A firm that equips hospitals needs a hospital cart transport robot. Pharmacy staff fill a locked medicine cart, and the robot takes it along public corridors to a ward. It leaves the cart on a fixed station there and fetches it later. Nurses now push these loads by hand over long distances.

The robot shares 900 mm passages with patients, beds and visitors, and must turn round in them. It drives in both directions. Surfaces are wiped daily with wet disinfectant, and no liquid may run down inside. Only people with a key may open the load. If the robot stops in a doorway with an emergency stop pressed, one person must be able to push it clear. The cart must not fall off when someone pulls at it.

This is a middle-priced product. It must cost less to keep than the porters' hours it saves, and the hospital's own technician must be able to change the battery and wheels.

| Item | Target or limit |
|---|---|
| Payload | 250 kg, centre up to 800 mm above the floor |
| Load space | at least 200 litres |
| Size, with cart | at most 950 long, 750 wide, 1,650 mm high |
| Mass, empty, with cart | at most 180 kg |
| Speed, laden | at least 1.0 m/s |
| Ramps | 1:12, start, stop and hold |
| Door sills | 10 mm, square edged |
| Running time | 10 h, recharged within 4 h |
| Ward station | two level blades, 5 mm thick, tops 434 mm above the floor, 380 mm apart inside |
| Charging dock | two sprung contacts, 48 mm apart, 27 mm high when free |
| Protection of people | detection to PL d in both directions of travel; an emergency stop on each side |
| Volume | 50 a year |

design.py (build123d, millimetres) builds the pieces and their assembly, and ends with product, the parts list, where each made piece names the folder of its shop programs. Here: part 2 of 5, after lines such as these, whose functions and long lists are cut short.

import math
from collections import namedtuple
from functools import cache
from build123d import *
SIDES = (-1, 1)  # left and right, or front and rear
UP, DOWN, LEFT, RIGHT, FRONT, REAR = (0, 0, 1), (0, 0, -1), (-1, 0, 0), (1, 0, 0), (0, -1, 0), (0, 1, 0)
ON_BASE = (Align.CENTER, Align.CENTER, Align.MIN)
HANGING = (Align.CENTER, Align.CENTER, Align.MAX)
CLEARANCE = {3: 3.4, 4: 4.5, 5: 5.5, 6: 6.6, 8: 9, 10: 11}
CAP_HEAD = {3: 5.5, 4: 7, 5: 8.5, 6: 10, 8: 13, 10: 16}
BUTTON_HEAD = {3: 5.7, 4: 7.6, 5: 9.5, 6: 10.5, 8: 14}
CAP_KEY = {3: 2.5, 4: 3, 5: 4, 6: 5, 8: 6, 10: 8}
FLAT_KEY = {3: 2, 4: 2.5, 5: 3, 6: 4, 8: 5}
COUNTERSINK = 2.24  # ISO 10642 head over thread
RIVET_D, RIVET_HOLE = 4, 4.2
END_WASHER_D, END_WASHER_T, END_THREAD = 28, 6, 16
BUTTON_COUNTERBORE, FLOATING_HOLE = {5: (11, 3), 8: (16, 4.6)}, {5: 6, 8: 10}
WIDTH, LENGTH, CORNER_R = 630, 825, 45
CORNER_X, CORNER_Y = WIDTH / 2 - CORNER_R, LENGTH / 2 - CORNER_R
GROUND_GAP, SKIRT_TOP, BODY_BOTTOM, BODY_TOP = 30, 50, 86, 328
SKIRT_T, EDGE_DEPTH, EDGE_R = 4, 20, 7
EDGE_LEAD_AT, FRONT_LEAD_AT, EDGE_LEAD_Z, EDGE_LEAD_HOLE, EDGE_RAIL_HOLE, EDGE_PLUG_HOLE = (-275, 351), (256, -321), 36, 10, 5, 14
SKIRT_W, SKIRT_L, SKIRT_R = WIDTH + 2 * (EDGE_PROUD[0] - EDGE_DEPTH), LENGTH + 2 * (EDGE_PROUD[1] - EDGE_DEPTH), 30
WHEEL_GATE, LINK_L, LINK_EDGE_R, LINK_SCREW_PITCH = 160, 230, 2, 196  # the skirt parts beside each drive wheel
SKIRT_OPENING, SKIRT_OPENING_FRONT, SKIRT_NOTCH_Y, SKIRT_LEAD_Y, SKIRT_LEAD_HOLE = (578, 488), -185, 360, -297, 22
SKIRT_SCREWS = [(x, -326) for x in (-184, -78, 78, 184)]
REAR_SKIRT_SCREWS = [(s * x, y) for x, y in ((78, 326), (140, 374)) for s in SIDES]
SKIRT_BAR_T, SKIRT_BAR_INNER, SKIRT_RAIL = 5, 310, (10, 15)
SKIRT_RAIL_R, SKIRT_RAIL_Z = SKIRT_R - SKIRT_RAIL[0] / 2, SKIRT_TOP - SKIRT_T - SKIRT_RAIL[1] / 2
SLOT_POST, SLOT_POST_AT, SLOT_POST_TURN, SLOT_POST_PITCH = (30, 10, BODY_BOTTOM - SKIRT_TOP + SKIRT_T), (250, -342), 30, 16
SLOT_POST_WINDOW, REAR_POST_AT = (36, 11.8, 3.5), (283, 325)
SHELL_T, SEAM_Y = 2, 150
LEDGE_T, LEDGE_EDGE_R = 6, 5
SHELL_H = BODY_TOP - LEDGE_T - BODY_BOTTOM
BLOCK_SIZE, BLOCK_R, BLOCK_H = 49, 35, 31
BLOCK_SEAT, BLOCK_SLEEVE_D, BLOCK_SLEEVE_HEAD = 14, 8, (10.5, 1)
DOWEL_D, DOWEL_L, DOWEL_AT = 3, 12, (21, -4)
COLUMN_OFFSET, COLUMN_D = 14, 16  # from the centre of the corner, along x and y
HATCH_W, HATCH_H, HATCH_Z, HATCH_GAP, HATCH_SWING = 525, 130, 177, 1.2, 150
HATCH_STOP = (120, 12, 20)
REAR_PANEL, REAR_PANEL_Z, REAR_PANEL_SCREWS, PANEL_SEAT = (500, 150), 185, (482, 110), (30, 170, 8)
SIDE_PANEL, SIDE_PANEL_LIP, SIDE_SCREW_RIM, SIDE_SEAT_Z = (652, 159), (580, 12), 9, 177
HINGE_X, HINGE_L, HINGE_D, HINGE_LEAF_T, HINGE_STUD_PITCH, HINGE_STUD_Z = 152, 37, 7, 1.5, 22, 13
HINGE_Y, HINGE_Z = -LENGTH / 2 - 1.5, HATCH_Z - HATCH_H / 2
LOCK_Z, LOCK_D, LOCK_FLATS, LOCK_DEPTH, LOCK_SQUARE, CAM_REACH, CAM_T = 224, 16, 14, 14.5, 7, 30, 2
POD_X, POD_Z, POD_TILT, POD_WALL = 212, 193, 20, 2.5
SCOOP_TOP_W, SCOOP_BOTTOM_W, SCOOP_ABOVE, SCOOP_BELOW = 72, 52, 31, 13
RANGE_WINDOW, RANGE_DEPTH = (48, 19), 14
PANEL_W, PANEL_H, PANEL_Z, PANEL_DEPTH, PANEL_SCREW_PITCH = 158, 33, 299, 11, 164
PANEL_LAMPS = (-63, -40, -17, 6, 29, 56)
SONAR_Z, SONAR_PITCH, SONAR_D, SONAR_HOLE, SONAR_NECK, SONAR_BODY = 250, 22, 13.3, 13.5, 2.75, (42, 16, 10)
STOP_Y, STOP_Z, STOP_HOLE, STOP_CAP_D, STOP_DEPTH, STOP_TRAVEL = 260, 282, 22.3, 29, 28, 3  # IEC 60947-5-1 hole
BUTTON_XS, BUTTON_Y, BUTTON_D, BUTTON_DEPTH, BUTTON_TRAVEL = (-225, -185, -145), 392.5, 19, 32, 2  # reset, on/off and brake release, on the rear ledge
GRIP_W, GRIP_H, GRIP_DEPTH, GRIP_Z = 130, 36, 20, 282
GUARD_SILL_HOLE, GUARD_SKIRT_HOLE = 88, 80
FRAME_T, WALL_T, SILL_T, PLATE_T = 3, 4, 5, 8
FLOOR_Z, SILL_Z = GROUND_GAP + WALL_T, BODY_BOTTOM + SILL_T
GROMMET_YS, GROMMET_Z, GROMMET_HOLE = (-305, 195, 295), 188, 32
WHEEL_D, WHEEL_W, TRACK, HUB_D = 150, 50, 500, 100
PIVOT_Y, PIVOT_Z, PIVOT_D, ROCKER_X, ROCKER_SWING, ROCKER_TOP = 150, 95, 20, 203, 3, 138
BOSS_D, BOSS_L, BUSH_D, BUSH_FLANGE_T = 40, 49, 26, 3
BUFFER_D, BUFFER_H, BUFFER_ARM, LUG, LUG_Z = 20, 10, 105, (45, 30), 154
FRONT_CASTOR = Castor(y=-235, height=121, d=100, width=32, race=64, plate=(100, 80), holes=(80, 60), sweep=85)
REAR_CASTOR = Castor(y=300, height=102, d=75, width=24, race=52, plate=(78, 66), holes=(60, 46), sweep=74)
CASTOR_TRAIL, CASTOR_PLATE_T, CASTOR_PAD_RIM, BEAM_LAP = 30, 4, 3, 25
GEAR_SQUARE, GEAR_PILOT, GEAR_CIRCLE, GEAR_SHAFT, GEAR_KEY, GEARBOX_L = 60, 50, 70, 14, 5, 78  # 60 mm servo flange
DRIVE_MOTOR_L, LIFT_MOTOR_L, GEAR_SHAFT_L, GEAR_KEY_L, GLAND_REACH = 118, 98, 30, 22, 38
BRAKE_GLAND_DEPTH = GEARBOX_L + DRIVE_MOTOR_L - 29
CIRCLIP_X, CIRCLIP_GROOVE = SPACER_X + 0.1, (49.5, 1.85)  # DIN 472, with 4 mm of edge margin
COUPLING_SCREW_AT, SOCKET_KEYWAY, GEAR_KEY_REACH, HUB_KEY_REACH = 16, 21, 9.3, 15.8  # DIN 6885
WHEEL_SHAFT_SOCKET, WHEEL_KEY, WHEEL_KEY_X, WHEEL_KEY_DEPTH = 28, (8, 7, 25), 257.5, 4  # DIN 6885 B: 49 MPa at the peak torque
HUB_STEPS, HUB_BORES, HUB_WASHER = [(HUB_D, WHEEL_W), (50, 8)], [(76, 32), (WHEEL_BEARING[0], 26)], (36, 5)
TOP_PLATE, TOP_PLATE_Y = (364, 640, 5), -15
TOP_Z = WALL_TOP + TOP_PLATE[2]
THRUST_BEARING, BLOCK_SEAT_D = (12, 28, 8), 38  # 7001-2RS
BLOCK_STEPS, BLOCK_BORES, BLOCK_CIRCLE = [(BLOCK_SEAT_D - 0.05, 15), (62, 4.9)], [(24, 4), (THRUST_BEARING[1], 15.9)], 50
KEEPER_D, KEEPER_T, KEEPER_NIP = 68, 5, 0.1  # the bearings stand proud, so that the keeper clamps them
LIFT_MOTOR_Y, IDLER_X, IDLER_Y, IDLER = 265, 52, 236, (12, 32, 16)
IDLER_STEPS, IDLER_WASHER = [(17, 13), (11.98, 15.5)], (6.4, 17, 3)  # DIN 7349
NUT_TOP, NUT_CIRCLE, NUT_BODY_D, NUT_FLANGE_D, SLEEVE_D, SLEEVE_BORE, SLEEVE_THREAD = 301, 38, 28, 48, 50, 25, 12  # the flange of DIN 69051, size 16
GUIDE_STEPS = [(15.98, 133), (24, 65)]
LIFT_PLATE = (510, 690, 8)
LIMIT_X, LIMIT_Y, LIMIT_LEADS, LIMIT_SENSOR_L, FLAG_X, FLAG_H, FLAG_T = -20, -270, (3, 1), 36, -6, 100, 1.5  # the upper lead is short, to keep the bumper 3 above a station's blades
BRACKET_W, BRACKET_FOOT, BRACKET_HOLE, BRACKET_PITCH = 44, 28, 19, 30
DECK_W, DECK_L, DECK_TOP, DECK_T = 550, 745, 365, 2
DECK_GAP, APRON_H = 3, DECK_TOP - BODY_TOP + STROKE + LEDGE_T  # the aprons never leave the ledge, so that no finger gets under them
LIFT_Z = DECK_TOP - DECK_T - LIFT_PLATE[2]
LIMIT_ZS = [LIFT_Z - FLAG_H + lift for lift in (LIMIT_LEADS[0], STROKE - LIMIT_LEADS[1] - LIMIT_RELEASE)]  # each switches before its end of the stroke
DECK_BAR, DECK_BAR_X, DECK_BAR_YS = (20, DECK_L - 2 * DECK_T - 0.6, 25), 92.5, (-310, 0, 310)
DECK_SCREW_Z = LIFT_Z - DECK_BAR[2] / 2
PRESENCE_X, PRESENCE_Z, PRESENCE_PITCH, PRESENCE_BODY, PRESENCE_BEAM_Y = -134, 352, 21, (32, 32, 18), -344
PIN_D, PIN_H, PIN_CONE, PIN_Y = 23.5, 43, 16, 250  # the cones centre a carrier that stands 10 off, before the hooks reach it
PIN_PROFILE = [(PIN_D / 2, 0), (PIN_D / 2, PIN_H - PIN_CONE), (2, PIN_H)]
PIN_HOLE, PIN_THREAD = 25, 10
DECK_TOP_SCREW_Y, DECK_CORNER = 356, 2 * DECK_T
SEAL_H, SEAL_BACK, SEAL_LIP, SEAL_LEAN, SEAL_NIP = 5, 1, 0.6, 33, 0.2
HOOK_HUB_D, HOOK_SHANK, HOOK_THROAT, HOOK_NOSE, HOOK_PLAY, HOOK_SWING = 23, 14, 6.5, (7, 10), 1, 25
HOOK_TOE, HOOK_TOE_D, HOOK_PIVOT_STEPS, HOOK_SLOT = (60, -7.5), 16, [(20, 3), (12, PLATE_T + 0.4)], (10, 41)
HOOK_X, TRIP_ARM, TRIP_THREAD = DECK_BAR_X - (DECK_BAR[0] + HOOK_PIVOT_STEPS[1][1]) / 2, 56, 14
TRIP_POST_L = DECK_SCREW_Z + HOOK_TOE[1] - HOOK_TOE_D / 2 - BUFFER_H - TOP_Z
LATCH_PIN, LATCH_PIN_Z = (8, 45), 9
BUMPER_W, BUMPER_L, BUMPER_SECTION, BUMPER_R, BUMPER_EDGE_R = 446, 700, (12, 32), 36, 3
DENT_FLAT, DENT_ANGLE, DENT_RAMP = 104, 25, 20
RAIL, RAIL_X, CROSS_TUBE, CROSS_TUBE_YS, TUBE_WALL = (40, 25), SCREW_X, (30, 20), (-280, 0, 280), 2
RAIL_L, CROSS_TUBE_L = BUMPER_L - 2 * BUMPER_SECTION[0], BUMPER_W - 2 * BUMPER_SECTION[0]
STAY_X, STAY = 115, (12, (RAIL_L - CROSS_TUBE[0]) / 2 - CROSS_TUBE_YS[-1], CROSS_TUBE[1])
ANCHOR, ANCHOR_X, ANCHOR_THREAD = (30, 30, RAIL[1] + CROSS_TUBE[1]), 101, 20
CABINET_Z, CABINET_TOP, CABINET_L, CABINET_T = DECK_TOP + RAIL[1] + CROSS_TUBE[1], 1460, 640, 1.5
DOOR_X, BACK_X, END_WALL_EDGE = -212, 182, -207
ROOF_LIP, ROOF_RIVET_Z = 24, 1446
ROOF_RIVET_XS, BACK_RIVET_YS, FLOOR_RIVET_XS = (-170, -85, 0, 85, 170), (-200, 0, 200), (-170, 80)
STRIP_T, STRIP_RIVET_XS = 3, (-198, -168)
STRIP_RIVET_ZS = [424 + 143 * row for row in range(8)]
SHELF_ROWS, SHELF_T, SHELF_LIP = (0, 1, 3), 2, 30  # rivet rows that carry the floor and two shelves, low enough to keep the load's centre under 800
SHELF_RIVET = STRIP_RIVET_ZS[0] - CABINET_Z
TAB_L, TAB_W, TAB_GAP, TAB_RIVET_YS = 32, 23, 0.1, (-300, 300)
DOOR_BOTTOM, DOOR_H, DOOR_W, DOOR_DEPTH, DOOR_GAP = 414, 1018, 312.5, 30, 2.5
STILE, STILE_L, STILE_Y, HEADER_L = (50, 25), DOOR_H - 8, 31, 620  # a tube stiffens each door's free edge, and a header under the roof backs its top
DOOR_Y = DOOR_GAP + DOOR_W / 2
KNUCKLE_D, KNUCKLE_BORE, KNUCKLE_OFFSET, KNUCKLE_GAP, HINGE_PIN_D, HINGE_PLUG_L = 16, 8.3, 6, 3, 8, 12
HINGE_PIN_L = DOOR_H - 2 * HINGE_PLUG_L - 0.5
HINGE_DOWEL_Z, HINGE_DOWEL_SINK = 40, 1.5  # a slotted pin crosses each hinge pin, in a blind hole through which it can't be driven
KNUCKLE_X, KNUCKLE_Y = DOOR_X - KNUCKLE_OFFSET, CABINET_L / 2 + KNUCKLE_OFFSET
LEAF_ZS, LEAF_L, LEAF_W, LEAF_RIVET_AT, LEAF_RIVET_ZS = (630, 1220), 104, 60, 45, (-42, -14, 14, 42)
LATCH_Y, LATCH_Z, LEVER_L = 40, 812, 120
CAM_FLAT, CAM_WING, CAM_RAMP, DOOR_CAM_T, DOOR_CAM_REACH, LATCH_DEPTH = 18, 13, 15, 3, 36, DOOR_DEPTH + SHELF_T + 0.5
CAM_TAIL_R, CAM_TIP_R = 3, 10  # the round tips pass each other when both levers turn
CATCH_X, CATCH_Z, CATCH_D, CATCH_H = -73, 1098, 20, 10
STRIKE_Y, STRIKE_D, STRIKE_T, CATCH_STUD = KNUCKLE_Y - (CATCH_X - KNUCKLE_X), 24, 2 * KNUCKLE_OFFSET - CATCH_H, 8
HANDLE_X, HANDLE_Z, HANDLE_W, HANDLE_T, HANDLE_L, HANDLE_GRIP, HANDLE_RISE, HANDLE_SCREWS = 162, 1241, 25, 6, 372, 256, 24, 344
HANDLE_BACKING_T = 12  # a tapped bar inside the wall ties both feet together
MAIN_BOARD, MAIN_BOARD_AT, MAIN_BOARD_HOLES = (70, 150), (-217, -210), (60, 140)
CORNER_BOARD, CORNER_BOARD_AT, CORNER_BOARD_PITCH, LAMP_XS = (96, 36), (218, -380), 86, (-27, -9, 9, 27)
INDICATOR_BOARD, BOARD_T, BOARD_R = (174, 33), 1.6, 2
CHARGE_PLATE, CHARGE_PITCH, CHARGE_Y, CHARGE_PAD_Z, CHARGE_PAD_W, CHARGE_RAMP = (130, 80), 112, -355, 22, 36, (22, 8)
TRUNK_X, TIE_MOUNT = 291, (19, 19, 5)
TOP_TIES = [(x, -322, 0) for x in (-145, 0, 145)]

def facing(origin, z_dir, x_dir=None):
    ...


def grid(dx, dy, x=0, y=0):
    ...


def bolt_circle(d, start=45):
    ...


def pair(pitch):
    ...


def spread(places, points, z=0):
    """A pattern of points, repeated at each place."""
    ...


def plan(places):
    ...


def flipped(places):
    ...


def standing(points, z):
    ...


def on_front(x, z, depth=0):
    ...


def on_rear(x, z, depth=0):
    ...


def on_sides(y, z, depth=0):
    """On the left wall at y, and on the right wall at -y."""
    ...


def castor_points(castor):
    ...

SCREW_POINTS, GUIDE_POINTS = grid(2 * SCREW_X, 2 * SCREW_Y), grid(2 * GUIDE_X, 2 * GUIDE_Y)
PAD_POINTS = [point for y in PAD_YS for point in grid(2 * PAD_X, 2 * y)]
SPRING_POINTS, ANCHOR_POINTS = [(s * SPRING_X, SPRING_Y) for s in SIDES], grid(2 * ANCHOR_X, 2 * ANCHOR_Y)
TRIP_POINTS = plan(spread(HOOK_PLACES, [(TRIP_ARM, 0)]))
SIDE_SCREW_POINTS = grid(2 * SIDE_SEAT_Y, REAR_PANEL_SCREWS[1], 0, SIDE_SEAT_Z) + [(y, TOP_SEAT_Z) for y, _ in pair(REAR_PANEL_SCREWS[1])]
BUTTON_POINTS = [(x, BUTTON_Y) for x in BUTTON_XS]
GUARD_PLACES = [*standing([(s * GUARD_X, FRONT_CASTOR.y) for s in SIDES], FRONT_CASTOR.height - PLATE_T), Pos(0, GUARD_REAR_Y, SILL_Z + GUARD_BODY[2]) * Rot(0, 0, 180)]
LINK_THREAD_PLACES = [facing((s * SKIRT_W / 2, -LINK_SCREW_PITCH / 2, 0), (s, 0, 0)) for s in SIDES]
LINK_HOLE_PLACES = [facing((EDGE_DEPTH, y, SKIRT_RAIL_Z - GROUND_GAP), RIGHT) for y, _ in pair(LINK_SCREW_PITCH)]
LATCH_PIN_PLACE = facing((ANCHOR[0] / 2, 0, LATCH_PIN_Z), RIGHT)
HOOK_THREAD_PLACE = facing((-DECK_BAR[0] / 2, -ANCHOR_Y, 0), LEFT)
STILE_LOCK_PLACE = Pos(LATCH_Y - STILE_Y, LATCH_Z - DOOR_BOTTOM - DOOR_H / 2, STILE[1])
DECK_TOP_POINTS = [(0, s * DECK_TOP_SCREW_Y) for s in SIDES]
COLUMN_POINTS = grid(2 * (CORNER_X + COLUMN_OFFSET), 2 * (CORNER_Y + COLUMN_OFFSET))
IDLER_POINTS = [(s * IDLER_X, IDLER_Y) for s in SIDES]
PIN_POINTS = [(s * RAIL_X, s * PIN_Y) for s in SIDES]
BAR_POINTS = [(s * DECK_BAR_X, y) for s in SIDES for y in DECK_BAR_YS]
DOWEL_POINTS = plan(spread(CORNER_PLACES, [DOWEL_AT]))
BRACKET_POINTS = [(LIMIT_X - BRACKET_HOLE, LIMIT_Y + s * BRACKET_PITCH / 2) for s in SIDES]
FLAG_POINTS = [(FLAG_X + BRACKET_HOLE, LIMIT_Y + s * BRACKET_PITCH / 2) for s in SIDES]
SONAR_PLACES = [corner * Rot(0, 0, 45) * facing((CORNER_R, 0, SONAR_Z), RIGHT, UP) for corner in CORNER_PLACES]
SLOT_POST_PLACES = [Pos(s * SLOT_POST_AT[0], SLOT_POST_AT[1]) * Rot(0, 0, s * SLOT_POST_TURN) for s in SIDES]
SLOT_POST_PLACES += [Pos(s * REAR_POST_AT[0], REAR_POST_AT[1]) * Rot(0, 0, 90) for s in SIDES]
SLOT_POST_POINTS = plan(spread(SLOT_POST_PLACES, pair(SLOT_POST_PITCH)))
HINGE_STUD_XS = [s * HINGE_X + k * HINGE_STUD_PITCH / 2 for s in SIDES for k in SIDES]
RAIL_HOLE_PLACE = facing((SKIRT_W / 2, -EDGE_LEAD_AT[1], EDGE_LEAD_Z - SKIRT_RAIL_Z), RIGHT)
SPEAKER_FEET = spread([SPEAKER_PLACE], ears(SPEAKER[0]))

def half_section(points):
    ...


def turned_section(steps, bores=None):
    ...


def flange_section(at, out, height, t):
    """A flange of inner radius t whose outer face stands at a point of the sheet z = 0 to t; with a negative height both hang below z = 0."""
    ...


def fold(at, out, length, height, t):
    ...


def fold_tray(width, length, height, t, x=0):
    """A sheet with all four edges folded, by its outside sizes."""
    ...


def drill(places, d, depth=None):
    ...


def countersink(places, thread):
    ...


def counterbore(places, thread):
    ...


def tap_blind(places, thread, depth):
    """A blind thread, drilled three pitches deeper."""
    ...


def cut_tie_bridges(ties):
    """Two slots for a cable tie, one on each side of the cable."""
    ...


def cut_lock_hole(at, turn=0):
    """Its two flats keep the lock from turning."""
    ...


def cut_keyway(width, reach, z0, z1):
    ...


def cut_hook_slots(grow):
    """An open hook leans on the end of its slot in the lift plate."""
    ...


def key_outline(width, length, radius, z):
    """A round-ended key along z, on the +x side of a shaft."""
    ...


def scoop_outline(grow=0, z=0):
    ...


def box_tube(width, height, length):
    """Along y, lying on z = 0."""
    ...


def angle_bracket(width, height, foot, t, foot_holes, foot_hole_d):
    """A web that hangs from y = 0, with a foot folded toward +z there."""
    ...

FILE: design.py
@cache
def make_wheel_hub():
    (_, recess), (_, length) = HUB_BORES
    with BuildPart() as hub:
        revolve(turned_section(HUB_STEPS, HUB_BORES))
        cut_keyway(WHEEL_KEY[0], HUB_KEY_REACH, recess, recess + length)
    return hub.part


# ---------------------------------------------------------------- lift


@cache
def make_top_plate():
    """The seats of the screws, the guides and the gearmotor are bored in one set-up."""
    with BuildPart() as plate:
        with BuildSketch():
            with Locations((0, TOP_PLATE_Y)):
                RectangleRounded(*TOP_PLATE[:2], 10)
            with Locations((0, -90), (0, 90)):
                RectangleRounded(190, 150, 25, mode=Mode.SUBTRACT)
            with Locations(*IDLER_POINTS):
                SlotCenterToCenter(10, CLEARANCE[6], rotation=90, mode=Mode.SUBTRACT)  # the idlers slide here to tension the belt
        extrude(amount=TOP_PLATE[2])
        drill(SCREW_POINTS, BLOCK_SEAT_D)
        drill(spread(standing(SCREW_POINTS, 0), bolt_circle(BLOCK_CIRCLE)), 5)
        drill(GUIDE_POINTS, NUT_BODY_D)
        drill(spread(standing(GUIDE_POINTS, 0), bolt_circle(NUT_CIRCLE)), 4)
        drill([(0, LIFT_MOTOR_Y)], GEAR_PILOT)
        drill(spread([Pos(0, LIFT_MOTOR_Y)], bolt_circle(GEAR_CIRCLE)), CLEARANCE[5])
        drill(PAD_POINTS, CLEARANCE[10])
        drill(BRACKET_POINTS + plan(SPEAKER_FEET), 4)
        countersink(flipped(standing(TRIP_POINTS, 0)), 5)
        cut_tie_bridges(TOP_TIES)
    return plate.part


@cache
def make_bearing_block():
    with BuildPart() as block:
        revolve(turned_section(BLOCK_STEPS, BLOCK_BORES))
        drill(bolt_circle(BLOCK_CIRCLE), CLEARANCE[5])
    return block.part


@cache
def make_bearing_keeper():
    with BuildPart() as keeper:
        Cylinder(KEEPER_D / 2, KEEPER_T, align=ON_BASE)
        drill([(0, 0)], BLOCK_BORES[0][0])
        countersink(standing(bolt_circle(BLOCK_CIRCLE), KEEPER_T), 5)
    return keeper.part


@cache
def make_idler_post():
    with BuildPart() as post:
        revolve(turned_section(IDLER_STEPS))
        drill([(0, 0)], CLEARANCE[6])
    return post.part


@cache
def make_nut_sleeve():
    length = LIFT_Z - NUT_TOP
    with BuildPart() as sleeve:
        revolve(turned_section([(SLEEVE_D, length)], [(SLEEVE_BORE, length)]))
        tap_blind(standing(bolt_circle(NUT_CIRCLE), length) + flipped(standing(bolt_circle(NUT_CIRCLE), 0)), 5, SLEEVE_THREAD)
    return sleeve.part


@cache
def make_guide_post():
    """The rubber ring on its end washer is the lift's upper stop; its head meets the bush 1 mm under the lowest place."""
    with BuildPart() as post:
        revolve(turned_section(GUIDE_STEPS))
        tap_blind([facing((0, 0, 0), DOWN), Pos(0, 0, sum(length for _, length in GUIDE_STEPS))], 8, END_THREAD)
    return post.part


@cache
def make_lift_plate():
    """Posts and sleeves find their own places in the counterbores' play before they are tightened."""
    t = LIFT_PLATE[2]
    with BuildPart() as plate:
        with BuildSketch():
            RectangleRounded(*LIFT_PLATE[:2], 4)
            SlotCenterToCenter(2 * DECK_TOP_SCREW_Y, 20, rotation=90)
            with Locations((0, -125), (0, 125)):
                RectangleRounded(130, 200, 25, mode=Mode.SUBTRACT)
            with Locations((PRESENCE_X, -LIFT_PLATE[1] / 2)):
                RectangleRounded(PRESENCE_BODY[0] + 12, 20, 4, mode=Mode.SUBTRACT)
        extrude(amount=t)
        drill(SCREW_POINTS, 20)
        counterbore(spread(standing(SCREW_POINTS, t), bolt_circle(NUT_CIRCLE)), 5)
        counterbore(standing(GUIDE_POINTS, t), 8)
        countersink(standing(BAR_POINTS, t), 8)
        drill(PIN_POINTS, CLEARANCE[6])
        cut_hook_slots(0)
        drill(FLAG_POINTS + DECK_TOP_POINTS, 4)
    return plate.part


@cache
def make_deck_bar():
    with BuildPart() as bar:
        Box(*DECK_BAR)
        drill([(0, y) for y in DECK_BAR_YS], 8)
        drill([HOOK_THREAD_PLACE], 6)
        tap_blind([facing((0, s * DECK_BAR[1] / 2, 0), (0, s, 0)) for s in SIDES], 8, END_THREAD)
    return bar.part


@cache
def make_limit_bracket():
    with BuildPart() as bracket:
        add(angle_bracket(BRACKET_W, LIMIT_ZS[1] + 14 - TOP_Z, BRACKET_FOOT, FRAME_T, [(x, BRACKET_HOLE) for x, _ in pair(BRACKET_PITCH)], CLEARANCE[4]))
        drill([(0, TOP_Z - z) for z in LIMIT_ZS], 12)
    return bracket.part


@cache
def make_limit_flag():
    return angle_bracket(BRACKET_W, FLAG_H, BRACKET_FOOT, FLAG_T, [(x, BRACKET_HOLE) for x, _ in pair(BRACKET_PITCH)], CLEARANCE[4])


@cache
def make_locating_pin():
    with BuildPart() as pin:
        revolve(half_section([(0, 0), *PIN_PROFILE, (0, PIN_H)]))
        tap_blind([facing((0, 0, 0), DOWN)], 6, PIN_THREAD)
    return pin.part


@cache
def make_carrier_hook():
    """The origin is its pivot, plumb under the latch pin, so that a pull doesn't open it; x runs along the tail and y up."""
    throat = DECK_TOP + LATCH_PIN_Z + LATCH_PIN[0] / 2 + HOOK_PLAY - DECK_SCREW_Z
    (tip, depth), back, hub, (toe_x, toe_y), toe = HOOK_NOSE, HOOK_THROAT + HOOK_SHANK, HOOK_HUB_D / 2, HOOK_TOE, HOOK_TOE_D / 2
    with BuildPart() as hook:
        with BuildSketch() as outline:
            Polygon(
                (0, -hub), (toe_x / 2, toe_y - toe), (toe_x, toe_y - toe), (toe_x, toe_y + toe), (toe_x / 2, toe_y + toe), (back, hub / 2), (back, throat + depth),
                (-tip, throat + depth), (-tip, throat), (HOOK_THROAT, throat), (HOOK_THROAT, hub), (0, hub), align=None,
            )
            fillet(outline.vertices().filter_by_position(Axis.Y, throat, throat + depth), 2)
            Circle(hub)
            with Locations(HOOK_TOE):
                Circle(toe)
        extrude(amount=PLATE_T / 2, both=True)
        Hole(HOOK_PIVOT_STEPS[1][0] / 2 + 0.1)
    return hook.part


@cache
def make_hook_pivot():
    with BuildPart() as pivot:
        revolve(turned_section(HOOK_PIVOT_STEPS))
        drill([(0, 0)], CLEARANCE[6])
    return pivot.part


@cache
def make_trip_post():
    with BuildPart() as post:
        Cylinder(COLUMN_D / 2, TRIP_POST_L, align=ON_BASE)
        tap_blind([facing((0, 0, 0), DOWN)], 5, TRIP_THREAD)
        tap_blind([Pos(0, 0, TRIP_POST_L)], 6, TRIP_THREAD)
    return post.part


# ---------------------------------------------------------------- deck, hood and skirt


@cache
def make_deck():
    apron = -DECK_L / 2
    with BuildPart() as deck:
        fold_tray(DECK_W, DECK_L, -APRON_H, DECK_T)
        drill([facing((s * DECK_BAR_X, 0, DECK_SCREW_Z - DECK_TOP), FRONT) for s in SIDES], CLEARANCE[8])
        drill([facing((PRESENCE_X + x, apron, PRESENCE_Z - DECK_TOP), FRONT) for x, _ in pair(PRESENCE_PITCH)], CLEARANCE[4], 2 * DECK_T)
        drill(PIN_POINTS, PIN_HOLE)  # elastic sealant fills the gap round the pins
        cut_hook_slots(1.5)
        drill(DECK_TOP_POINTS, CLEARANCE[5])
        drill([(PRESENCE_X, PRESENCE_BEAM_Y)], 6)  # the carrier sensor looks through it at the bumper
    return deck.part


@cache
def make_deck_corner():
    """Welded in between two aprons and ground flush, so that the seal wipes a closed wall."""
    with BuildPart() as corner:
        Box(DECK_CORNER, DECK_CORNER, APRON_H - DECK_T, align=ON_BASE)
    return corner.part


@cache
def make_corner_block():
    """The origin is the centre of the body's corner. The notch clears the deck."""
    with BuildPart() as block:
        with BuildSketch() as outline:
            with Locations((BLOCK_R, BLOCK_R)):
                Rectangle(BLOCK_SIZE, BLOCK_SIZE, align=Align.MAX)
            fillet(outline.vertices().sort_by_distance((BLOCK_R, BLOCK_R, 0))[0], BLOCK_R)
            with Locations((DECK_W / 2 - CORNER_X + DECK_GAP, DECK_L / 2 - CORNER_Y + DECK_GAP)):
                RectangleRounded(BLOCK_SIZE, BLOCK_SIZE, 3, align=Align.MAX, mode=Mode.SUBTRACT)
            fillet([v for v in outline.vertices() if min(v.X, v.Y) < BLOCK_R - BLOCK_SIZE + 1], 4)
        extrude(amount=BLOCK_H)
        fillet(block.edges().group_by(Axis.Z)[-1], 2.5)
        with Locations((COLUMN_OFFSET, COLUMN_OFFSET, BLOCK_H)):
            CounterBoreHole(BLOCK_SLEEVE_D / 2 + 0.15, BLOCK_SLEEVE_HEAD[0] / 2 + 0.25, BLOCK_H - BLOCK_SEAT + BLOCK_SLEEVE_HEAD[1])
        drill([facing((*DOWEL_AT, 0), DOWN)], DOWEL_D + 0.5, DOWEL_L - LEDGE_T + 1)
    return block.part


@cache
def make_corner_column():
    length = BODY_TOP - LEDGE_T - SILL_Z
    with BuildPart() as column:
        revolve(turned_section([(COLUMN_D, length)]))
        tap_blind([facing((0, 0, 0), DOWN), Pos(0, 0, length)], 6, END_THREAD)
    return column.part


@cache
def hood_wall():
    """The white wall all round with its openings, at its height above the ground."""
    with BuildPart() as wall:
        with BuildSketch(Plane.XY.offset(BODY_BOTTOM)):
            RectangleRounded(WIDTH, LENGTH, CORNER_R)
            RectangleRounded(WIDTH - 2 * SHELL_T, LENGTH - 2 * SHELL_T, CORNER_R - SHELL_T, mode=Mode.SUBTRACT)
        extrude(amount=SHELL_H)
        with BuildSketch(Plane(on_front(0, 0))):
            with Locations((0, HATCH_Z)):
                RectangleRounded(HATCH_W + HATCH_GAP, HATCH_H + HATCH_GAP, 3)
            with Locations((0, PANEL_Z)):
                RectangleRounded(PANEL_W + 0.4, PANEL_H + 0.4, 3)
            with Locations(*[(s * HINGE_X, HINGE_Z) for s in SIDES]):
                Rectangle(HINGE_L + 2, HINGE_D + 1)
        extrude(amount=-SHELL_T, mode=Mode.SUBTRACT)
        with BuildSketch(Plane(on_rear(0, REAR_PANEL_Z))):
            RectangleRounded(REAR_PANEL[0] + HATCH_GAP, REAR_PANEL[1] + HATCH_GAP, 3)
        extrude(amount=-SHELL_T, mode=Mode.SUBTRACT)
        with BuildSketch(*[Plane(place) for place in on_sides(0, BODY_BOTTOM)]):
            RectangleRounded(SIDE_PANEL[0] + HATCH_GAP, 2 * SIDE_PANEL[1] + HATCH_GAP, 3)
        extrude(amount=-SHELL_T, mode=Mode.SUBTRACT)
        with BuildSketch(*[Plane(place) for place in on_sides(0, GRIP_Z)]):
            RectangleRounded(GRIP_W, GRIP_H, 10)
        extrude(amount=-SHELL_T, mode=Mode.SUBTRACT)
        drill(on_sides(STOP_Y, STOP_Z), STOP_HOLE, 2 * SHELL_T)
        drill(spread(SONAR_PLACES, pair(SONAR_PITCH)), SONAR_HOLE, 2 * SHELL_T)
        drill([on_front(x, HINGE_Z - HINGE_STUD_Z) for x in HINGE_STUD_XS], 3, 2 * SHELL_T)
    return wall.part


@cache
def make_front_shell():
    with BuildPart() as shell:
        add(hood_wall())
        split(bisect_by=Plane.XZ.offset(-SEAM_Y), keep=Keep.TOP)
    return shell.part


@cache
def make_rear_shell():
    with BuildPart() as shell:
        add(hood_wall())
        split(bisect_by=Plane.XZ.offset(-SEAM_Y), keep=Keep.BOTTOM)
    return shell.part


@cache
def make_rear_panel():
    """It opens on the rear scanner, the servo drives, the belt's idlers and the hood's rear plugs."""
    with BuildPart() as panel:
        with BuildSketch():
            RectangleRounded(REAR_PANEL[0] - HATCH_GAP, REAR_PANEL[1] - HATCH_GAP, 2)
        extrude(amount=SHELL_T)
        drill(grid(*REAR_PANEL_SCREWS), CLEARANCE[5])
    return panel.part


@cache
def make_side_panel():
    """It opens on a drive wheel and on all units, plugs and fuses of one shelf. The outer face is z = 0, and y runs up from the lipped lower edge."""
    (length, height), (lip_l, lip_h), t = SIDE_PANEL, SIDE_PANEL_LIP, SHELL_T
    with BuildPart() as panel:
        with BuildSketch():
            RectangleRounded(length - HATCH_GAP, height - HATCH_GAP / 2, 2, align=(Align.CENTER, Align.MIN))
            Rectangle(lip_l, 2 * t, align=(Align.CENTER, Align.MIN), mode=Mode.SUBTRACT)
            with Locations(*pair(lip_l + t)):  # bend reliefs
                Rectangle(t, 3 * t, align=(Align.CENTER, Align.MIN), mode=Mode.SUBTRACT)
        extrude(amount=t)
        fold((0, 0), FRONT, lip_l, lip_h, t)
        drill([(y, z - BODY_BOTTOM) for y, z in SIDE_SCREW_POINTS], CLEARANCE[5])
    return panel.part


@cache
def make_panel_seat():
    with BuildPart() as seat:
        Box(*PANEL_SEAT, align=HANGING)
        drill([(0, y) for y, _ in pair(REAR_PANEL_SCREWS[1])], 4)
    return seat.part

@cache
def make_ledge():
    with BuildPart() as ledge:
        with BuildSketch():
            RectangleRounded(WIDTH, LENGTH, CORNER_R)
            RectangleRounded(DECK_W + 2 * DECK_GAP, DECK_L + 2 * DECK_GAP, 4, mode=Mode.SUBTRACT)
        extrude(amount=LEDGE_T)
        fillet(ledge.faces().sort_by(Axis.Z)[-1].outer_wire().edges(), LEDGE_EDGE_R)
        drill(COLUMN_POINTS, CLEARANCE[6])
        drill(DOWEL_POINTS, DOWEL_D)
        drill(BUTTON_POINTS, BUTTON_D + 0.4)
    return ledge.part


@cache
def make_hatch_stop():
    with BuildPart() as stop:
        Box(*HATCH_STOP, align=(Align.CENTER, Align.MIN, Align.MIN))
    return stop.part


@cache
def make_hatch():
    """The outer face is z = 0."""
    with BuildPart() as hatch:
        with BuildSketch():
            RectangleRounded(HATCH_W - HATCH_GAP, HATCH_H - HATCH_GAP, 2)
            with Locations(*[(s * POD_X, POD_Z - HATCH_Z) for s in SIDES]):
                add(SCOOP, mode=Mode.SUBTRACT)
            with Locations(*[(s * HINGE_X, -HATCH_H / 2) for s in SIDES]):
                Rectangle(HINGE_L + 2, HINGE_D + 1, mode=Mode.SUBTRACT)
        extrude(amount=-SHELL_T)
        cut_lock_hole((0, LOCK_Z - HATCH_Z))
        drill([(x, HINGE_STUD_Z - HATCH_H / 2) for x in HINGE_STUD_XS], 3)
    return hatch.part


SCOOP = scoop_outline()
POD_FLOOR = Pos(0, -SCOOP_BELOW, -0.5) * Rot(-POD_TILT, 0, 0) * Pos(0, SCOOP_BELOW)


@cache
def make_sensor_pod():
    """The scoop behind the hatch. Its floor leans back, so that the range sensor looks upward."""
    floor = Plane(POD_FLOOR)
    with BuildPart() as pod:
        extrude(scoop_outline(POD_WALL), amount=-25)
        split(bisect_by=floor.offset(-POD_WALL), keep=Keep.TOP)
        extrude(scoop_outline(9), amount=-2)
        with BuildPart(mode=Mode.SUBTRACT):
            extrude(SCOOP, amount=-25)
            split(bisect_by=floor, keep=Keep.TOP)
        with BuildSketch(floor):
            SlotOverall(RANGE_WINDOW[0] + 0.4, RANGE_WINDOW[1] + 0.4)
        extrude(amount=-POD_WALL, mode=Mode.SUBTRACT)
    return pod.part


@cache
def make_side_grip():
    with BuildPart() as grip:
        with BuildSketch():
            RectangleRounded(GRIP_W + 24, GRIP_H + 24, 16)
        extrude(amount=-POD_WALL)
        with BuildSketch():
            RectangleRounded(GRIP_W + 2 * POD_WALL, GRIP_H + 2 * POD_WALL, 10 + POD_WALL)
        extrude(amount=-GRIP_DEPTH - POD_WALL)
        with BuildSketch():
            RectangleRounded(GRIP_W, GRIP_H, 10)
        extrude(amount=-GRIP_DEPTH, mode=Mode.SUBTRACT)
        fillet(grip.edges().filter_by_position(Axis.Z, -GRIP_DEPTH - 0.1, -GRIP_DEPTH + 0.1), 5)
    return grip.part


@cache
def make_indicator_window():
    with BuildPart() as window:
        with BuildSketch():
            RectangleRounded(PANEL_W, PANEL_H, 3)
        extrude(amount=-SHELL_T)
    return window.part


@cache
def make_indicator_housing():
    """A light well for each lamp, between the window and the board."""
    with BuildPart() as housing:
        with BuildSketch():
            RectangleRounded(PANEL_W + 26, PANEL_H + 11, 4)
        extrude(amount=-2)
        with BuildSketch():
            SlotOverall(INDICATOR_BOARD[0], 13)
        extrude(amount=-PANEL_DEPTH)
        drill([(x, 0) for x in PANEL_LAMPS[:-1]], 6.5)
        drill([(PANEL_LAMPS[-1], 0)], 9)
        drill(standing(pair(PANEL_SCREW_PITCH), -PANEL_DEPTH), 2.3, PANEL_DEPTH - 2)
    return housing.part


@cache
def make_lock_cam():
    with BuildPart() as cam:
        with BuildSketch():
            with Locations((0, (CAM_REACH - 8) / 2)):
                SlotOverall(CAM_REACH + 8, 16, rotation=90)
            Rectangle(LOCK_SQUARE + 0.2, LOCK_SQUARE + 0.2, mode=Mode.SUBTRACT)
        extrude(amount=-CAM_T)
    return cam.part


@cache
def make_door_cam():
    """Its wings ramp behind the shelf's lip, and draw in a door that stands 3 mm ajar."""
    wing = Vector(CAM_WING, 0).rotate(Axis.Z, -CAM_RAMP)
    half = [(CAM_FLAT / 2 + wing.X, wing.Y - DOOR_CAM_T / 2), (CAM_FLAT / 2, -DOOR_CAM_T / 2)]
    with BuildPart() as cam:
        with BuildLine(Plane.XZ) as centre_line:
            FilletPolyline(*half, *[(-x, z) for x, z in half[::-1]], radius=1.5 * DOOR_CAM_T)
        with BuildSketch(Plane(origin=(half[0][0], DOOR_CAM_REACH, half[0][1]), x_dir=REAR, z_dir=(wing.X, 0, wing.Y))):
            Rectangle(DOOR_CAM_REACH + 8, DOOR_CAM_T, align=(Align.MAX, Align.CENTER))
        sweep(path=centre_line.line)
        for end, radius in zip(SIDES, (CAM_TAIL_R, CAM_TIP_R)):
            corners = [edge for edge in cam.edges() if abs(edge.center().X) > half[0][0] - 0.1 and edge.length < 2 * DOOR_CAM_T]
            fillet([edge for edge in corners if end * edge.center().Y > 0], radius)
        Box(LOCK_SQUARE + 0.2, LOCK_SQUARE + 0.2, DOOR_CAM_T, align=HANGING, mode=Mode.SUBTRACT)
    return cam.part


@cache
def slot_floor():
    """The floor of the scanner slot. The safety edges are its rim."""
    width, length = SKIRT_OPENING
    with BuildPart() as skirt:
        with BuildSketch():
            RectangleRounded(SKIRT_W - 0.4, SKIRT_L - 0.4, SKIRT_R)
        extrude(amount=SKIRT_T)
        with BuildSketch() as opening:
            with Locations((0, SKIRT_OPENING_FRONT)):
                Rectangle(width, length, align=(Align.CENTER, Align.MIN))
            for castor in (FRONT_CASTOR, REAR_CASTOR):
                with Locations(*castor_points(castor)):
                    Circle(castor.sweep)
            with Locations(*[(s * (ROCKER_X + width / 2) / 2, REAR_CASTOR.y) for s in SIDES]):  # for the rear posts and the edge's lead
                Rectangle(width / 2 - ROCKER_X, SKIRT_NOTCH_Y - REAR_CASTOR.y, align=(Align.CENTER, Align.MIN))
            fillet(opening.vertices(), 4)
            with Locations(*SLOT_POST_PLACES[:2]):
                RectangleRounded(*SLOT_POST_WINDOW)
        extrude(amount=SKIRT_T, mode=Mode.SUBTRACT)
        drill(SKIRT_SCREWS + REAR_SKIRT_SCREWS, CLEARANCE[5])
        drill([(0, SKIRT_LEAD_Y)], SKIRT_LEAD_HOLE)
        drill(plan(GUARD_PLACES), GUARD_SKIRT_HOLE)
    return skirt.part


@cache
def make_skirt():
    with BuildPart() as skirt:
        add(slot_floor())
        split(bisect_by=Plane.XZ.offset(WHEEL_GATE / 2), keep=Keep.TOP)
    return skirt.part


@cache
def make_rear_skirt():
    with BuildPart() as skirt:
        add(slot_floor())
        split(bisect_by=Plane.XZ.offset(-WHEEL_GATE / 2), keep=Keep.BOTTOM)
    return skirt.part


def skirt_bar_outline(end, castor):
    """It fills the end of one rail, clear of the castors."""
    with BuildSketch() as outline:
        RectangleRounded(SKIRT_W - 2 * SKIRT_RAIL[0], SKIRT_L - 2 * SKIRT_RAIL[0], SKIRT_R - SKIRT_RAIL[0])
        with Locations((0, end * (SKIRT_BAR_INNER + LENGTH / 2))):
            Rectangle(WIDTH, LENGTH, mode=Mode.INTERSECT)
        with Locations(*castor_points(castor)):
            Circle(castor.sweep, mode=Mode.SUBTRACT)
    return outline.sketch


@cache
def make_skirt_bar():
    with BuildPart() as bar:
        extrude(skirt_bar_outline(-1, FRONT_CASTOR), amount=SKIRT_BAR_T)
        drill(SKIRT_SCREWS + [(x, CHARGE_Y) for x, _ in pair(CHARGE_PITCH)], 4)
        drill(SLOT_POST_POINTS[:4], CLEARANCE[4])
        drill([FRONT_LEAD_AT], EDGE_LEAD_HOLE)
    return bar.part


@cache
def make_rear_skirt_bar():
    with BuildPart() as bar:
        extrude(skirt_bar_outline(1, REAR_CASTOR), amount=SKIRT_BAR_T)
        drill(REAR_SKIRT_SCREWS, 4)
        drill(SLOT_POST_POINTS[4:], CLEARANCE[4])
        drill([EDGE_LEAD_AT], EDGE_LEAD_HOLE)
    return bar.part


@cache
def make_skirt_rail():
    """It backs the safety edge round one end."""
    x, y, end = (SKIRT_W - SKIRT_RAIL[0]) / 2, (SKIRT_L - SKIRT_RAIL[0]) / 2, WHEEL_GATE / 2
    with BuildPart() as rail:
        with BuildLine() as centre_line:
            FilletPolyline((-x, -end), (-x, -y), (x, -y), (x, -end), radius=SKIRT_RAIL_R)
        with BuildSketch(Plane(origin=(-x, -end), x_dir=RIGHT, z_dir=FRONT)):
            Rectangle(*SKIRT_RAIL)
        sweep(path=centre_line.line)
        drill([RAIL_HOLE_PLACE], EDGE_RAIL_HOLE, 2 * SKIRT_RAIL[0])
        drill(LINK_THREAD_PLACES, 5, 2 * SKIRT_RAIL[0])
    return rail.part


@cache
def make_skirt_link():
    """It joins the rails beside a drive wheel, where the flank never moves sideways, and comes off to let the wheel out."""
    with BuildPart() as link:
        with BuildSketch(Plane.XZ):
            RectangleRounded(EDGE_DEPTH, SKIRT_TOP - GROUND_GAP, LINK_EDGE_R, align=Align.MIN)
        extrude(amount=LINK_L / 2, both=True)
        countersink(LINK_HOLE_PLACES, 5)
    return link.part


@cache
def make_slot_post():
    with BuildPart() as post:
        Box(*SLOT_POST, align=ON_BASE)
        drill(pair(SLOT_POST_PITCH), CLEARANCE[4])
    return post.part


def bare_board(size, holes):
    with BuildPart() as board:
        with BuildSketch():
            RectangleRounded(*size, BOARD_R)
        extrude(amount=BOARD_T)
        drill(holes, 3.2)
    return board.part


@cache
def make_main_board():
    return bare_board(MAIN_BOARD, grid(*MAIN_BOARD_HOLES))


@cache
def make_corner_board():
    return bare_board(CORNER_BOARD, pair(CORNER_BOARD_PITCH))


@cache
def make_indicator_board():
    return bare_board(INDICATOR_BOARD, pair(PANEL_SCREW_PITCH))


# ---------------------------------------------------------------- carrier frame and cabinet


@cache
def make_carrier_rail():
    with BuildPart() as rail:
        add(box_tube(*RAIL, RAIL_L))
        drill([(0, -PIN_Y)], PIN_HOLE)
    return rail.part


@cache
def make_rail_cap():
    """Welded into the rail's mouth, so that no wash water gets in."""
    with BuildPart() as cap:
        with BuildSketch():
            Rectangle(*[side - 2 * TUBE_WALL - 0.2 for side in RAIL])
        extrude(amount=TUBE_WALL)
    return cap.part


@cache
def make_cross_tube():
    with BuildPart() as tube:
        add(box_tube(*CROSS_TUBE, CROSS_TUBE_L))
        drill([(0, x, CROSS_TUBE[1]) for x in FLOOR_RIVET_XS], RIVET_HOLE, 2 * TUBE_WALL)
    return tube.part


@cache
def make_wall_seat():
    """It takes an end wall's load down to the rail."""
    with BuildPart() as seat:
        Box(RAIL[0], CROSS_TUBE[1], CROSS_TUBE[1])
    return seat.part


@cache
def make_anchor_block():
    """A screw from inside the cabinet clamps the floor on it; two of the four carry a latch pin."""
    with BuildPart() as block:
        Box(*ANCHOR, align=ON_BASE)
        tap_blind([(0, 0, ANCHOR[2])], 8, ANCHOR_THREAD)
        drill([LATCH_PIN_PLACE], LATCH_PIN[0])
    return block.part


@cache
def make_bumper_stay():
    with BuildPart() as stay:
        Box(*STAY)
    return stay.part


def bumper_route():
    """(straight, bend to the left) from the middle of one side, round one end, to the middle of the other side."""
    half_w, half_l, dent = (BUMPER_W - BUMPER_SECTION[0]) / 2, (BUMPER_L - BUMPER_SECTION[0]) / 2, math.radians(DENT_ANGLE)
    side = half_l - BUMPER_R
    shoulder = half_w - BUMPER_R - DENT_FLAT / 2 - 2 * BUMPER_R * math.sin(dent) - DENT_RAMP * math.cos(dent)
    return [(side, 90), (shoulder, DENT_ANGLE), (DENT_RAMP, -DENT_ANGLE), (DENT_FLAT, -DENT_ANGLE), (DENT_RAMP, DENT_ANGLE), (shoulder, 90), (side, 0)]


@cache
def make_bumper_half():
    start = Vector(-(BUMPER_W - BUMPER_SECTION[0]) / 2, 0)
    with BuildPart() as bumper:
        with BuildLine() as centre_line:
            point, heading = start, Vector(FRONT)
            for straight, bend in bumper_route():
                point = Line(point, point + heading * straight) @ 1
                if bend:
                    arc = JernArc(point, heading, BUMPER_R, bend)
                    point, heading = arc @ 1, arc % 1
        with BuildSketch(Plane(origin=start, x_dir=RIGHT, z_dir=FRONT)):
            RectangleRounded(*BUMPER_SECTION, BUMPER_EDGE_R)
        sweep(path=centre_line.line)
    return bumper.part


STRIP_RIVETS = [(x, z) for z in STRIP_RIVET_ZS for x in STRIP_RIVET_XS]
SHELF_RIVET_ZS = [STRIP_RIVET_ZS[row] for row in SHELF_ROWS]
ROOF_RIVETS = [(x, ROOF_RIVET_Z) for x in ROOF_RIVET_XS]
HANDLE_POINTS = [(HANDLE_X, HANDLE_Z + s * HANDLE_SCREWS / 2) for s in SIDES]


@cache
def make_cabinet_shell():
    """The back wall lies on z = 0 with both end walls folded up; x runs up from the cabinet's floor."""
    t = CABINET_T
    height = CABINET_TOP - 2 * t - CABINET_Z
    with BuildPart() as shell:
        Box(height, CABINET_L - 4 * t, t, align=(Align.MIN, Align.CENTER, Align.MIN))
        for s in SIDES:
            fold((height / 2, s * CABINET_L / 2), (0, s, 0), height, BACK_X - END_WALL_EDGE, t)
        end_holes = STRIP_RIVETS + ROOF_RIVETS + [(CATCH_X, CATCH_Z)]
        for points, d in ((end_holes, RIVET_HOLE), (HANDLE_POINTS, CLEARANCE[6])):
            drill([facing((z - CABINET_Z, 0, BACK_X - x), FRONT) for x, z in points], d)
        drill([(z - CABINET_Z, y) for z in (*SHELF_RIVET_ZS, ROOF_RIVET_Z) for y in BACK_RIVET_YS], RIVET_HOLE)
        drill([(z - CABINET_Z, y) for z in SHELF_RIVET_ZS for y in TAB_RIVET_YS], RIVET_HOLE)
    return shell.part


@cache
def make_cabinet_roof():
    t, z = CABINET_T, ROOF_RIVET_Z - CABINET_TOP
    with BuildPart() as roof:
        fold_tray(BACK_X + t - DOOR_X, CABINET_L + 2 * t, -ROOF_LIP, t, (BACK_X + t + DOOR_X) / 2)
        drill([facing((x, 0, z), FRONT) for x in ROOF_RIVET_XS], RIVET_HOLE)
        drill([facing((BACK_X, y, z), RIGHT) for y in BACK_RIVET_YS], RIVET_HOLE, 2 * t)
    return roof.part


@cache
def make_cabinet_shelf():
    """A tab hangs each end lip on the back wall, as the end walls have no rivets there."""
    t, front, back, end = SHELF_T, DOOR_X + DOOR_DEPTH, BACK_X - CABINET_T, CABINET_L / 2 - CABINET_T
    tab = back - t - TAB_GAP
    with BuildPart() as shelf:
        fold_tray(back - front, 2 * end, SHELF_LIP, t, (front + back) / 2)
        for x, height in ((tab - 2 * t, SHELF_LIP), (tab - 3 * t, SHELF_LIP - TAB_W)):  # room for the tabs' bends
            with Locations(*[(x, s * end) for s in SIDES]):
                Box(4 * t, 4 * t, height, align=(Align.MIN, Align.CENTER, Align.MIN), mode=Mode.SUBTRACT)
        for s in SIDES:
            extrude(facing((0, s * end, SHELF_LIP - TAB_W / 2), (0, -s, 0), RIGHT) * flange_section((tab, 0), RIGHT, TAB_L, t), amount=TAB_W / 2, both=True)
        drill([facing((STRIP_RIVET_XS[1], 0, SHELF_RIVET), FRONT)], RIVET_HOLE)
        drill([facing((back, y, SHELF_RIVET), RIGHT) for y in BACK_RIVET_YS + TAB_RIVET_YS], RIVET_HOLE, 3 * t)
    return shelf.part


@cache
def make_cabinet_floor():
    with BuildPart() as floor:
        add(make_cabinet_shelf())
        drill([(x, y) for x in FLOOR_RIVET_XS for y in CROSS_TUBE_YS], RIVET_HOLE)
        drill(ANCHOR_POINTS, FLOATING_HOLE[8])
    return floor.part


@cache
def make_front_door():
    """The outer face is z = 0; x runs up from the lower edge, and the hinges lie toward +y."""
    with BuildPart() as door:
        fold_tray(DOOR_H, DOOR_W, DOOR_DEPTH, CABINET_T, DOOR_H / 2)
        drill([(z + dz - DOOR_BOTTOM, KNUCKLE_Y - LEAF_RIVET_AT - DOOR_Y) for z in LEAF_ZS for dz in LEAF_RIVET_ZS], RIVET_HOLE)
        drill([(CATCH_Z - DOOR_BOTTOM, STRIKE_Y - DOOR_Y)], RIVET_HOLE)
        cut_lock_hole((LATCH_Z - DOOR_BOTTOM, LATCH_Y - DOOR_Y), 90)
    return door.part


@cache
def make_rear_door():
    with BuildPart() as door:
        mirror(make_front_door(), about=Plane.XZ)
    return door.part


@cache
def make_door_stile():
    """The latch passes through it."""
    with BuildPart() as stile:
        add(box_tube(*STILE, STILE_L))
        drill([STILE_LOCK_PLACE], LOCK_D + 0.5)
    return stile.part


@cache
def make_door_header():
    return box_tube(*RAIL[::-1], HEADER_L)


def hinge_section(width):
    """The extrusion of the door hinges: a knuckle with one leg."""
    with BuildSketch() as section:
        Circle(KNUCKLE_D / 2)
        with Locations((0, KNUCKLE_OFFSET)):
            Rectangle(width, STRIP_T, align=(Align.MIN, Align.MAX))
        Circle(KNUCKLE_BORE / 2, mode=Mode.SUBTRACT)
    return section.sketch


@cache
def make_front_hinge_strip():
    with BuildPart() as strip:
        extrude(hinge_section(LEAF_W), amount=DOOR_H)
        with BuildSketch(Plane.XZ):
            with Locations(*[(KNUCKLE_D / 2 + KNUCKLE_GAP, z - DOOR_BOTTOM) for z in LEAF_ZS]):
                RectangleRounded(2 * KNUCKLE_D, LEAF_L + 2 * KNUCKLE_GAP, 3, align=(Align.MAX, Align.CENTER))
        extrude(amount=KNUCKLE_D, both=True, mode=Mode.SUBTRACT)
        drill([facing((x - KNUCKLE_X, 0, z - DOOR_BOTTOM), FRONT) for x, z in STRIP_RIVETS], RIVET_HOLE)
        drill([facing((0, -KNUCKLE_D / 2, HINGE_DOWEL_Z), FRONT)], DOWEL_D, HINGE_DOWEL_SINK + DOWEL_L)
    return strip.part


@cache
def make_rear_hinge_strip():
    with BuildPart() as strip:
        mirror(make_front_hinge_strip(), about=Plane.XZ)
    return strip.part


@cache
def make_hinge_leaf():
    with BuildPart() as leaf:
        extrude(hinge_section(LEAF_W), amount=LEAF_L / 2, both=True)
        drill([facing((LEAF_RIVET_AT, 0, z), FRONT) for z in LEAF_RIVET_ZS], RIVET_HOLE)
    return leaf.part


@cache
def make_hinge_pin():
    with BuildPart() as pin:
        Cylinder(HINGE_PIN_D / 2, HINGE_PIN_L, align=ON_BASE)
        drill([facing((0, 0, HINGE_DOWEL_Z - HINGE_PLUG_L), FRONT)], CLEARANCE[3])
    return pin.part


@cache
def make_push_handle():
    """A flat bar with a foot at each end, along x."""
    t, grip, foot = HANDLE_T, HANDLE_GRIP / 2, HANDLE_GRIP / 2 + HANDLE_RISE
    half = [(HANDLE_L / 2, t / 2), (foot, t / 2), (grip, t / 2 + HANDLE_RISE)]
    with BuildPart() as handle:
        with BuildLine(Plane.XZ) as centre_line:
            FilletPolyline(*half, *[(-x, z) for x, z in half[::-1]], radius=2 * t)
        with BuildSketch(Plane.YZ.offset(HANDLE_L / 2)):
            Rectangle(HANDLE_W, t, align=(Align.CENTER, Align.MIN))
        sweep(path=centre_line.line)
        drill(pair(HANDLE_SCREWS), CLEARANCE[6])
    return handle.part


@cache
def make_handle_backing():
    with BuildPart() as backing:
        Box(HANDLE_L, HANDLE_W, HANDLE_BACKING_T, align=HANGING)
        drill(pair(HANDLE_SCREWS), 6)
    return backing.part


# ---------------------------------------------------------------- standard parts


@cache
def make_screw(standard, d, length):
    r, tip = d / 2, min(0.12 * d, 0.6)
    top, key = {"ISO4762": (d, CAP_KEY.get(d)), "ISO7380": (0.55 * d, FLAT_KEY.get(d)), "ISO10642": (0, FLAT_KEY.get(d)), "ISO4026": (0, r)}[standard]
    with BuildPart() as screw:
        revolve(half_section([(0, 0), (0, -length), (r - tip, -length), (r, tip - length), (r, 0)]))
        if standard == "ISO4762":
            Cylinder(CAP_HEAD[d] / 2, top, align=ON_BASE)
            chamfer(screw.edges().sort_by(Axis.Z)[-1], d / 10)
        elif standard == "ISO7380":
            rim = BUTTON_HEAD[d] / 2
            with BuildSketch(Plane.XZ):
                with BuildLine():
                    Polyline((0.45 * rim, top), (0, top), (0, 0), (rim, 0), (rim, 0.15 * top))
                    RadiusArc((0.45 * rim, top), (rim, 0.15 * top), 1.2 * rim)
                make_face()
            revolve()
        elif standard == "ISO10642":
            Cone(r, COUNTERSINK * r, (COUNTERSINK - 1) * r, align=HANGING)
        with BuildSketch(Plane.XY.offset(top)):
            RegularPolygon(key / 2, 6, major_radius=False)
        extrude(amount=-0.4 * d, mode=Mode.SUBTRACT)
    return screw.part


@cache
def make_tapping_screw():
    with BuildPart() as screw:
        revolve(half_section([(0, -9.5), (0.3, -9.5), (1.45, -7.2), (1.45, 0), (2.75, 0), (2.75, 1.4), (1.8, 2.4), (0, 2.4)]))
    return screw.part


@cache
def make_nut(d, across_flats, height):
    with BuildPart() as nut:
        with BuildSketch():
            RegularPolygon(across_flats / 2, 6, major_radius=False)
            Circle(d / 2, mode=Mode.SUBTRACT)
        extrude(amount=height)
    return nut.part


@cache
def make_nylon_nut(d, across_flats, height, collar):
    with BuildPart() as nut:
        add(make_nut(d, across_flats, height))
        with Locations((0, 0, height)):
            Cone(0.47 * across_flats, 0.4 * across_flats, collar, align=ON_BASE)
        Hole(d / 2)
    return nut.part


@cache
def make_ring(bore, d, height):
    """A washer, standoff, stud or bearing ring."""
    with BuildPart() as ring:
        Cylinder(d / 2, height, align=ON_BASE)
        if bore:
            Hole(bore / 2)
    return ring.part


@cache
def make_rivet(grip):
    r, rim, head = RIVET_D / 2, 3.5, 2.4
    with BuildPart() as rivet:
        with BuildSketch(Plane.XZ):
            with BuildLine():
                Polyline((rim, 0), (r, 0), (r, -grip), (rim, -grip))
                TangentArc((0, head), (rim, 0), tangent=(1, 0))
                TangentArc((0, -grip - head), (rim, -grip), tangent=(1, 0))
                Line((0, head), (0, -grip - head))
            make_face()
        revolve()
    return rivet.part


@cache
def make_key(width, length):
    with BuildPart() as key:
        extrude(key_outline(width, length, 0, 0), amount=width)
    return key.part


@cache
def make_wheel_key():
    width, height, length = WHEEL_KEY
    with BuildPart() as key:
        Box(height, width, length, align=(Align.MIN, Align.CENTER, Align.MIN))
    return key.part


@cache
def make_circlip():
    with BuildPart() as clip:
        with BuildSketch():
            Circle(CIRCLIP_GROOVE[0] / 2)
            Circle(21, mode=Mode.SUBTRACT)
            Rectangle(30, 10, align=(Align.MIN, Align.CENTER), mode=Mode.SUBTRACT)
        extrude(amount=1.75)
    return clip.part


@cache
def make_rocker_bush():
    with BuildPart() as bush:
        Cylinder(16, BUSH_FLANGE_T, align=ON_BASE)
        Cylinder(BUSH_D / 2 + 0.02, 17, align=HANGING)
        Hole(PIVOT_D / 2)
    return bush.part


@cache
def make_corner_sleeve():
    with BuildPart() as sleeve:
        with Locations((0, 0, BLOCK_SEAT)):
            Cylinder(BLOCK_SLEEVE_D / 2, BLOCK_SEAT, align=HANGING)
            Cylinder(BLOCK_SLEEVE_HEAD[0] / 2, BLOCK_SLEEVE_HEAD[1], align=HANGING)
        Hole(3.15)
    return sleeve.part


@cache
def make_rocker_buffer():
    with BuildPart() as buffer:
        Cylinder(BUFFER_D / 2, BUFFER_H, align=ON_BASE)
        fillet(buffer.edges().sort_by(Axis.Z)[-1], 1)
        Cylinder(3, PLATE_T, align=HANGING)
    return buffer.part


@cache
def make_studded_disc(d, height):
    """A door's pot magnet, or its counter plate."""
    with BuildPart() as disc:
        Cylinder(d / 2, height, align=ON_BASE)
        fillet(disc.edges().sort_by(Axis.Z)[-1], height / 4)
        Cylinder(2, CATCH_STUD, align=HANGING)
    return disc.part


@cache
def make_deck_seal():
    """A strip in the ledge's opening, whose lip wipes the deck's aprons. The lip is drawn as they bend it."""
    root = DECK_GAP - SEAL_BACK
    drop = (root + SEAL_NIP) / math.tan(math.radians(SEAL_LEAN))
    with BuildPart() as seal:
        for gap, mode in ((root + SEAL_LIP, Mode.ADD), (root, Mode.SUBTRACT)):
            with BuildSketch():
                Rectangle(DECK_W + 2 * gap, DECK_L + 2 * gap)
            extrude(amount=-drop, taper=SEAL_LEAN, mode=mode)
        with BuildSketch() as opening:
            RectangleRounded(DECK_W + 2 * DECK_GAP, DECK_L + 2 * DECK_GAP, 4)
        extrude(amount=-SEAL_H, mode=Mode.INTERSECT)
        with BuildSketch():
            add(opening.sketch)
            offset(amount=-SEAL_BACK, mode=Mode.SUBTRACT)
        extrude(amount=-SEAL_H)
    return seal.part


@cache
def make_grommet():
    lip = (GROMMET_HOLE + 6, 2)
    with BuildPart() as grommet:
        revolve(turned_section([lip, (GROMMET_HOLE, WALL_T), lip], [(GROMMET_HOLE - 5, WALL_T + 4)]))
    return grommet.part


@cache
def make_tie_mount():
    with BuildPart() as mount:
        Box(9, 8, TIE_MOUNT[2], align=ON_BASE)
        Box(5, 8, TIE_MOUNT[2] - 1.5, align=ON_BASE, mode=Mode.SUBTRACT)
        Box(*TIE_MOUNT[:2], 1.5, align=ON_BASE)
    return mount.part


@cache
def make_hinge_plug():
    with BuildPart() as plug:
        Cylinder(KNUCKLE_D / 2, KNUCKLE_GAP, align=ON_BASE)
        Cylinder(KNUCKLE_BORE / 2 + 0.02, HINGE_PLUG_L, align=HANGING)
    return plug.part


# ---------------------------------------------------------------- bought mechanical units


@cache
def make_tyre():
    with BuildPart() as tyre:
        Cylinder(WHEEL_D / 2, WHEEL_W, align=ON_BASE)
        fillet(tyre.edges().filter_by(GeomType.CIRCLE), 4)
        Hole(HUB_D / 2 - 0.09)
    return tyre.part


def gland_depths(motor_length):
    """Where the power lead and the feedback lead leave a gearmotor, behind its flange."""
    return GEARBOX_L + 22, GEARBOX_L + motor_length - 22


@cache
def make_gearmotor(motor_length, brake_lead=False):
    """From the output flange at z = 0 down: planetary gearbox, adapter, motor, brake and encoder cap."""
    brake = GEARBOX_L + motor_length - 46
    with BuildPart() as case:
        Cylinder(GEAR_PILOT / 2 - 0.01, 3, align=ON_BASE)
        Cylinder(GEAR_SQUARE / 2 - 1, GEARBOX_L + motor_length, align=HANGING)
        for start, length, corner in ((0, 12, 3), (GEARBOX_L - 20, 28, 4), (GEARBOX_L + 8, motor_length - 55, 12), (brake, 34, 8)):
            with BuildSketch(Plane.XY.offset(-start)):
                RectangleRounded(GEAR_SQUARE, GEAR_SQUARE, corner)
            extrude(amount=-length)
        with Locations(*[facing((0, 0, -depth), RIGHT) for depth in gland_depths(motor_length)]):
            Cylinder(7, GLAND_REACH, align=ON_BASE)
        if brake_lead:
            with Locations(facing((0, 0, -BRAKE_GLAND_DEPTH), LEFT)):
                Cylinder(5, GLAND_REACH, align=ON_BASE)
        drill(bolt_circle(GEAR_CIRCLE), 5, 12)
        drill([(0, 0)], 17.1, 20)
    return case.part


@cache
def make_gearmotor_shaft():
    """The output shaft with its key."""
    with BuildPart() as shaft:
        with Locations((0, 0, 3)):
            Cylinder(8.5, 23, align=HANGING)
        Cylinder(GEAR_SHAFT / 2 - 0.01, GEAR_SHAFT_L, align=ON_BASE)
        extrude(key_outline(GEAR_KEY, GEAR_KEY_L, GEAR_SHAFT / 2 - 3, GEAR_SHAFT_L - 2 - GEAR_KEY_L / 2), amount=GEAR_KEY)
    return shaft.part

@cache
def make_castor_plate(castor):
    with BuildPart() as plate:
        with BuildSketch():
            RectangleRounded(*castor.plate, 8)
        extrude(amount=-CASTOR_PLATE_T)
        Cylinder(castor.race / 2, 12, align=HANGING)
        Cylinder(8, 19, align=HANGING)
        drill(grid(*castor.holes), CLEARANCE[8])
    return plate.part
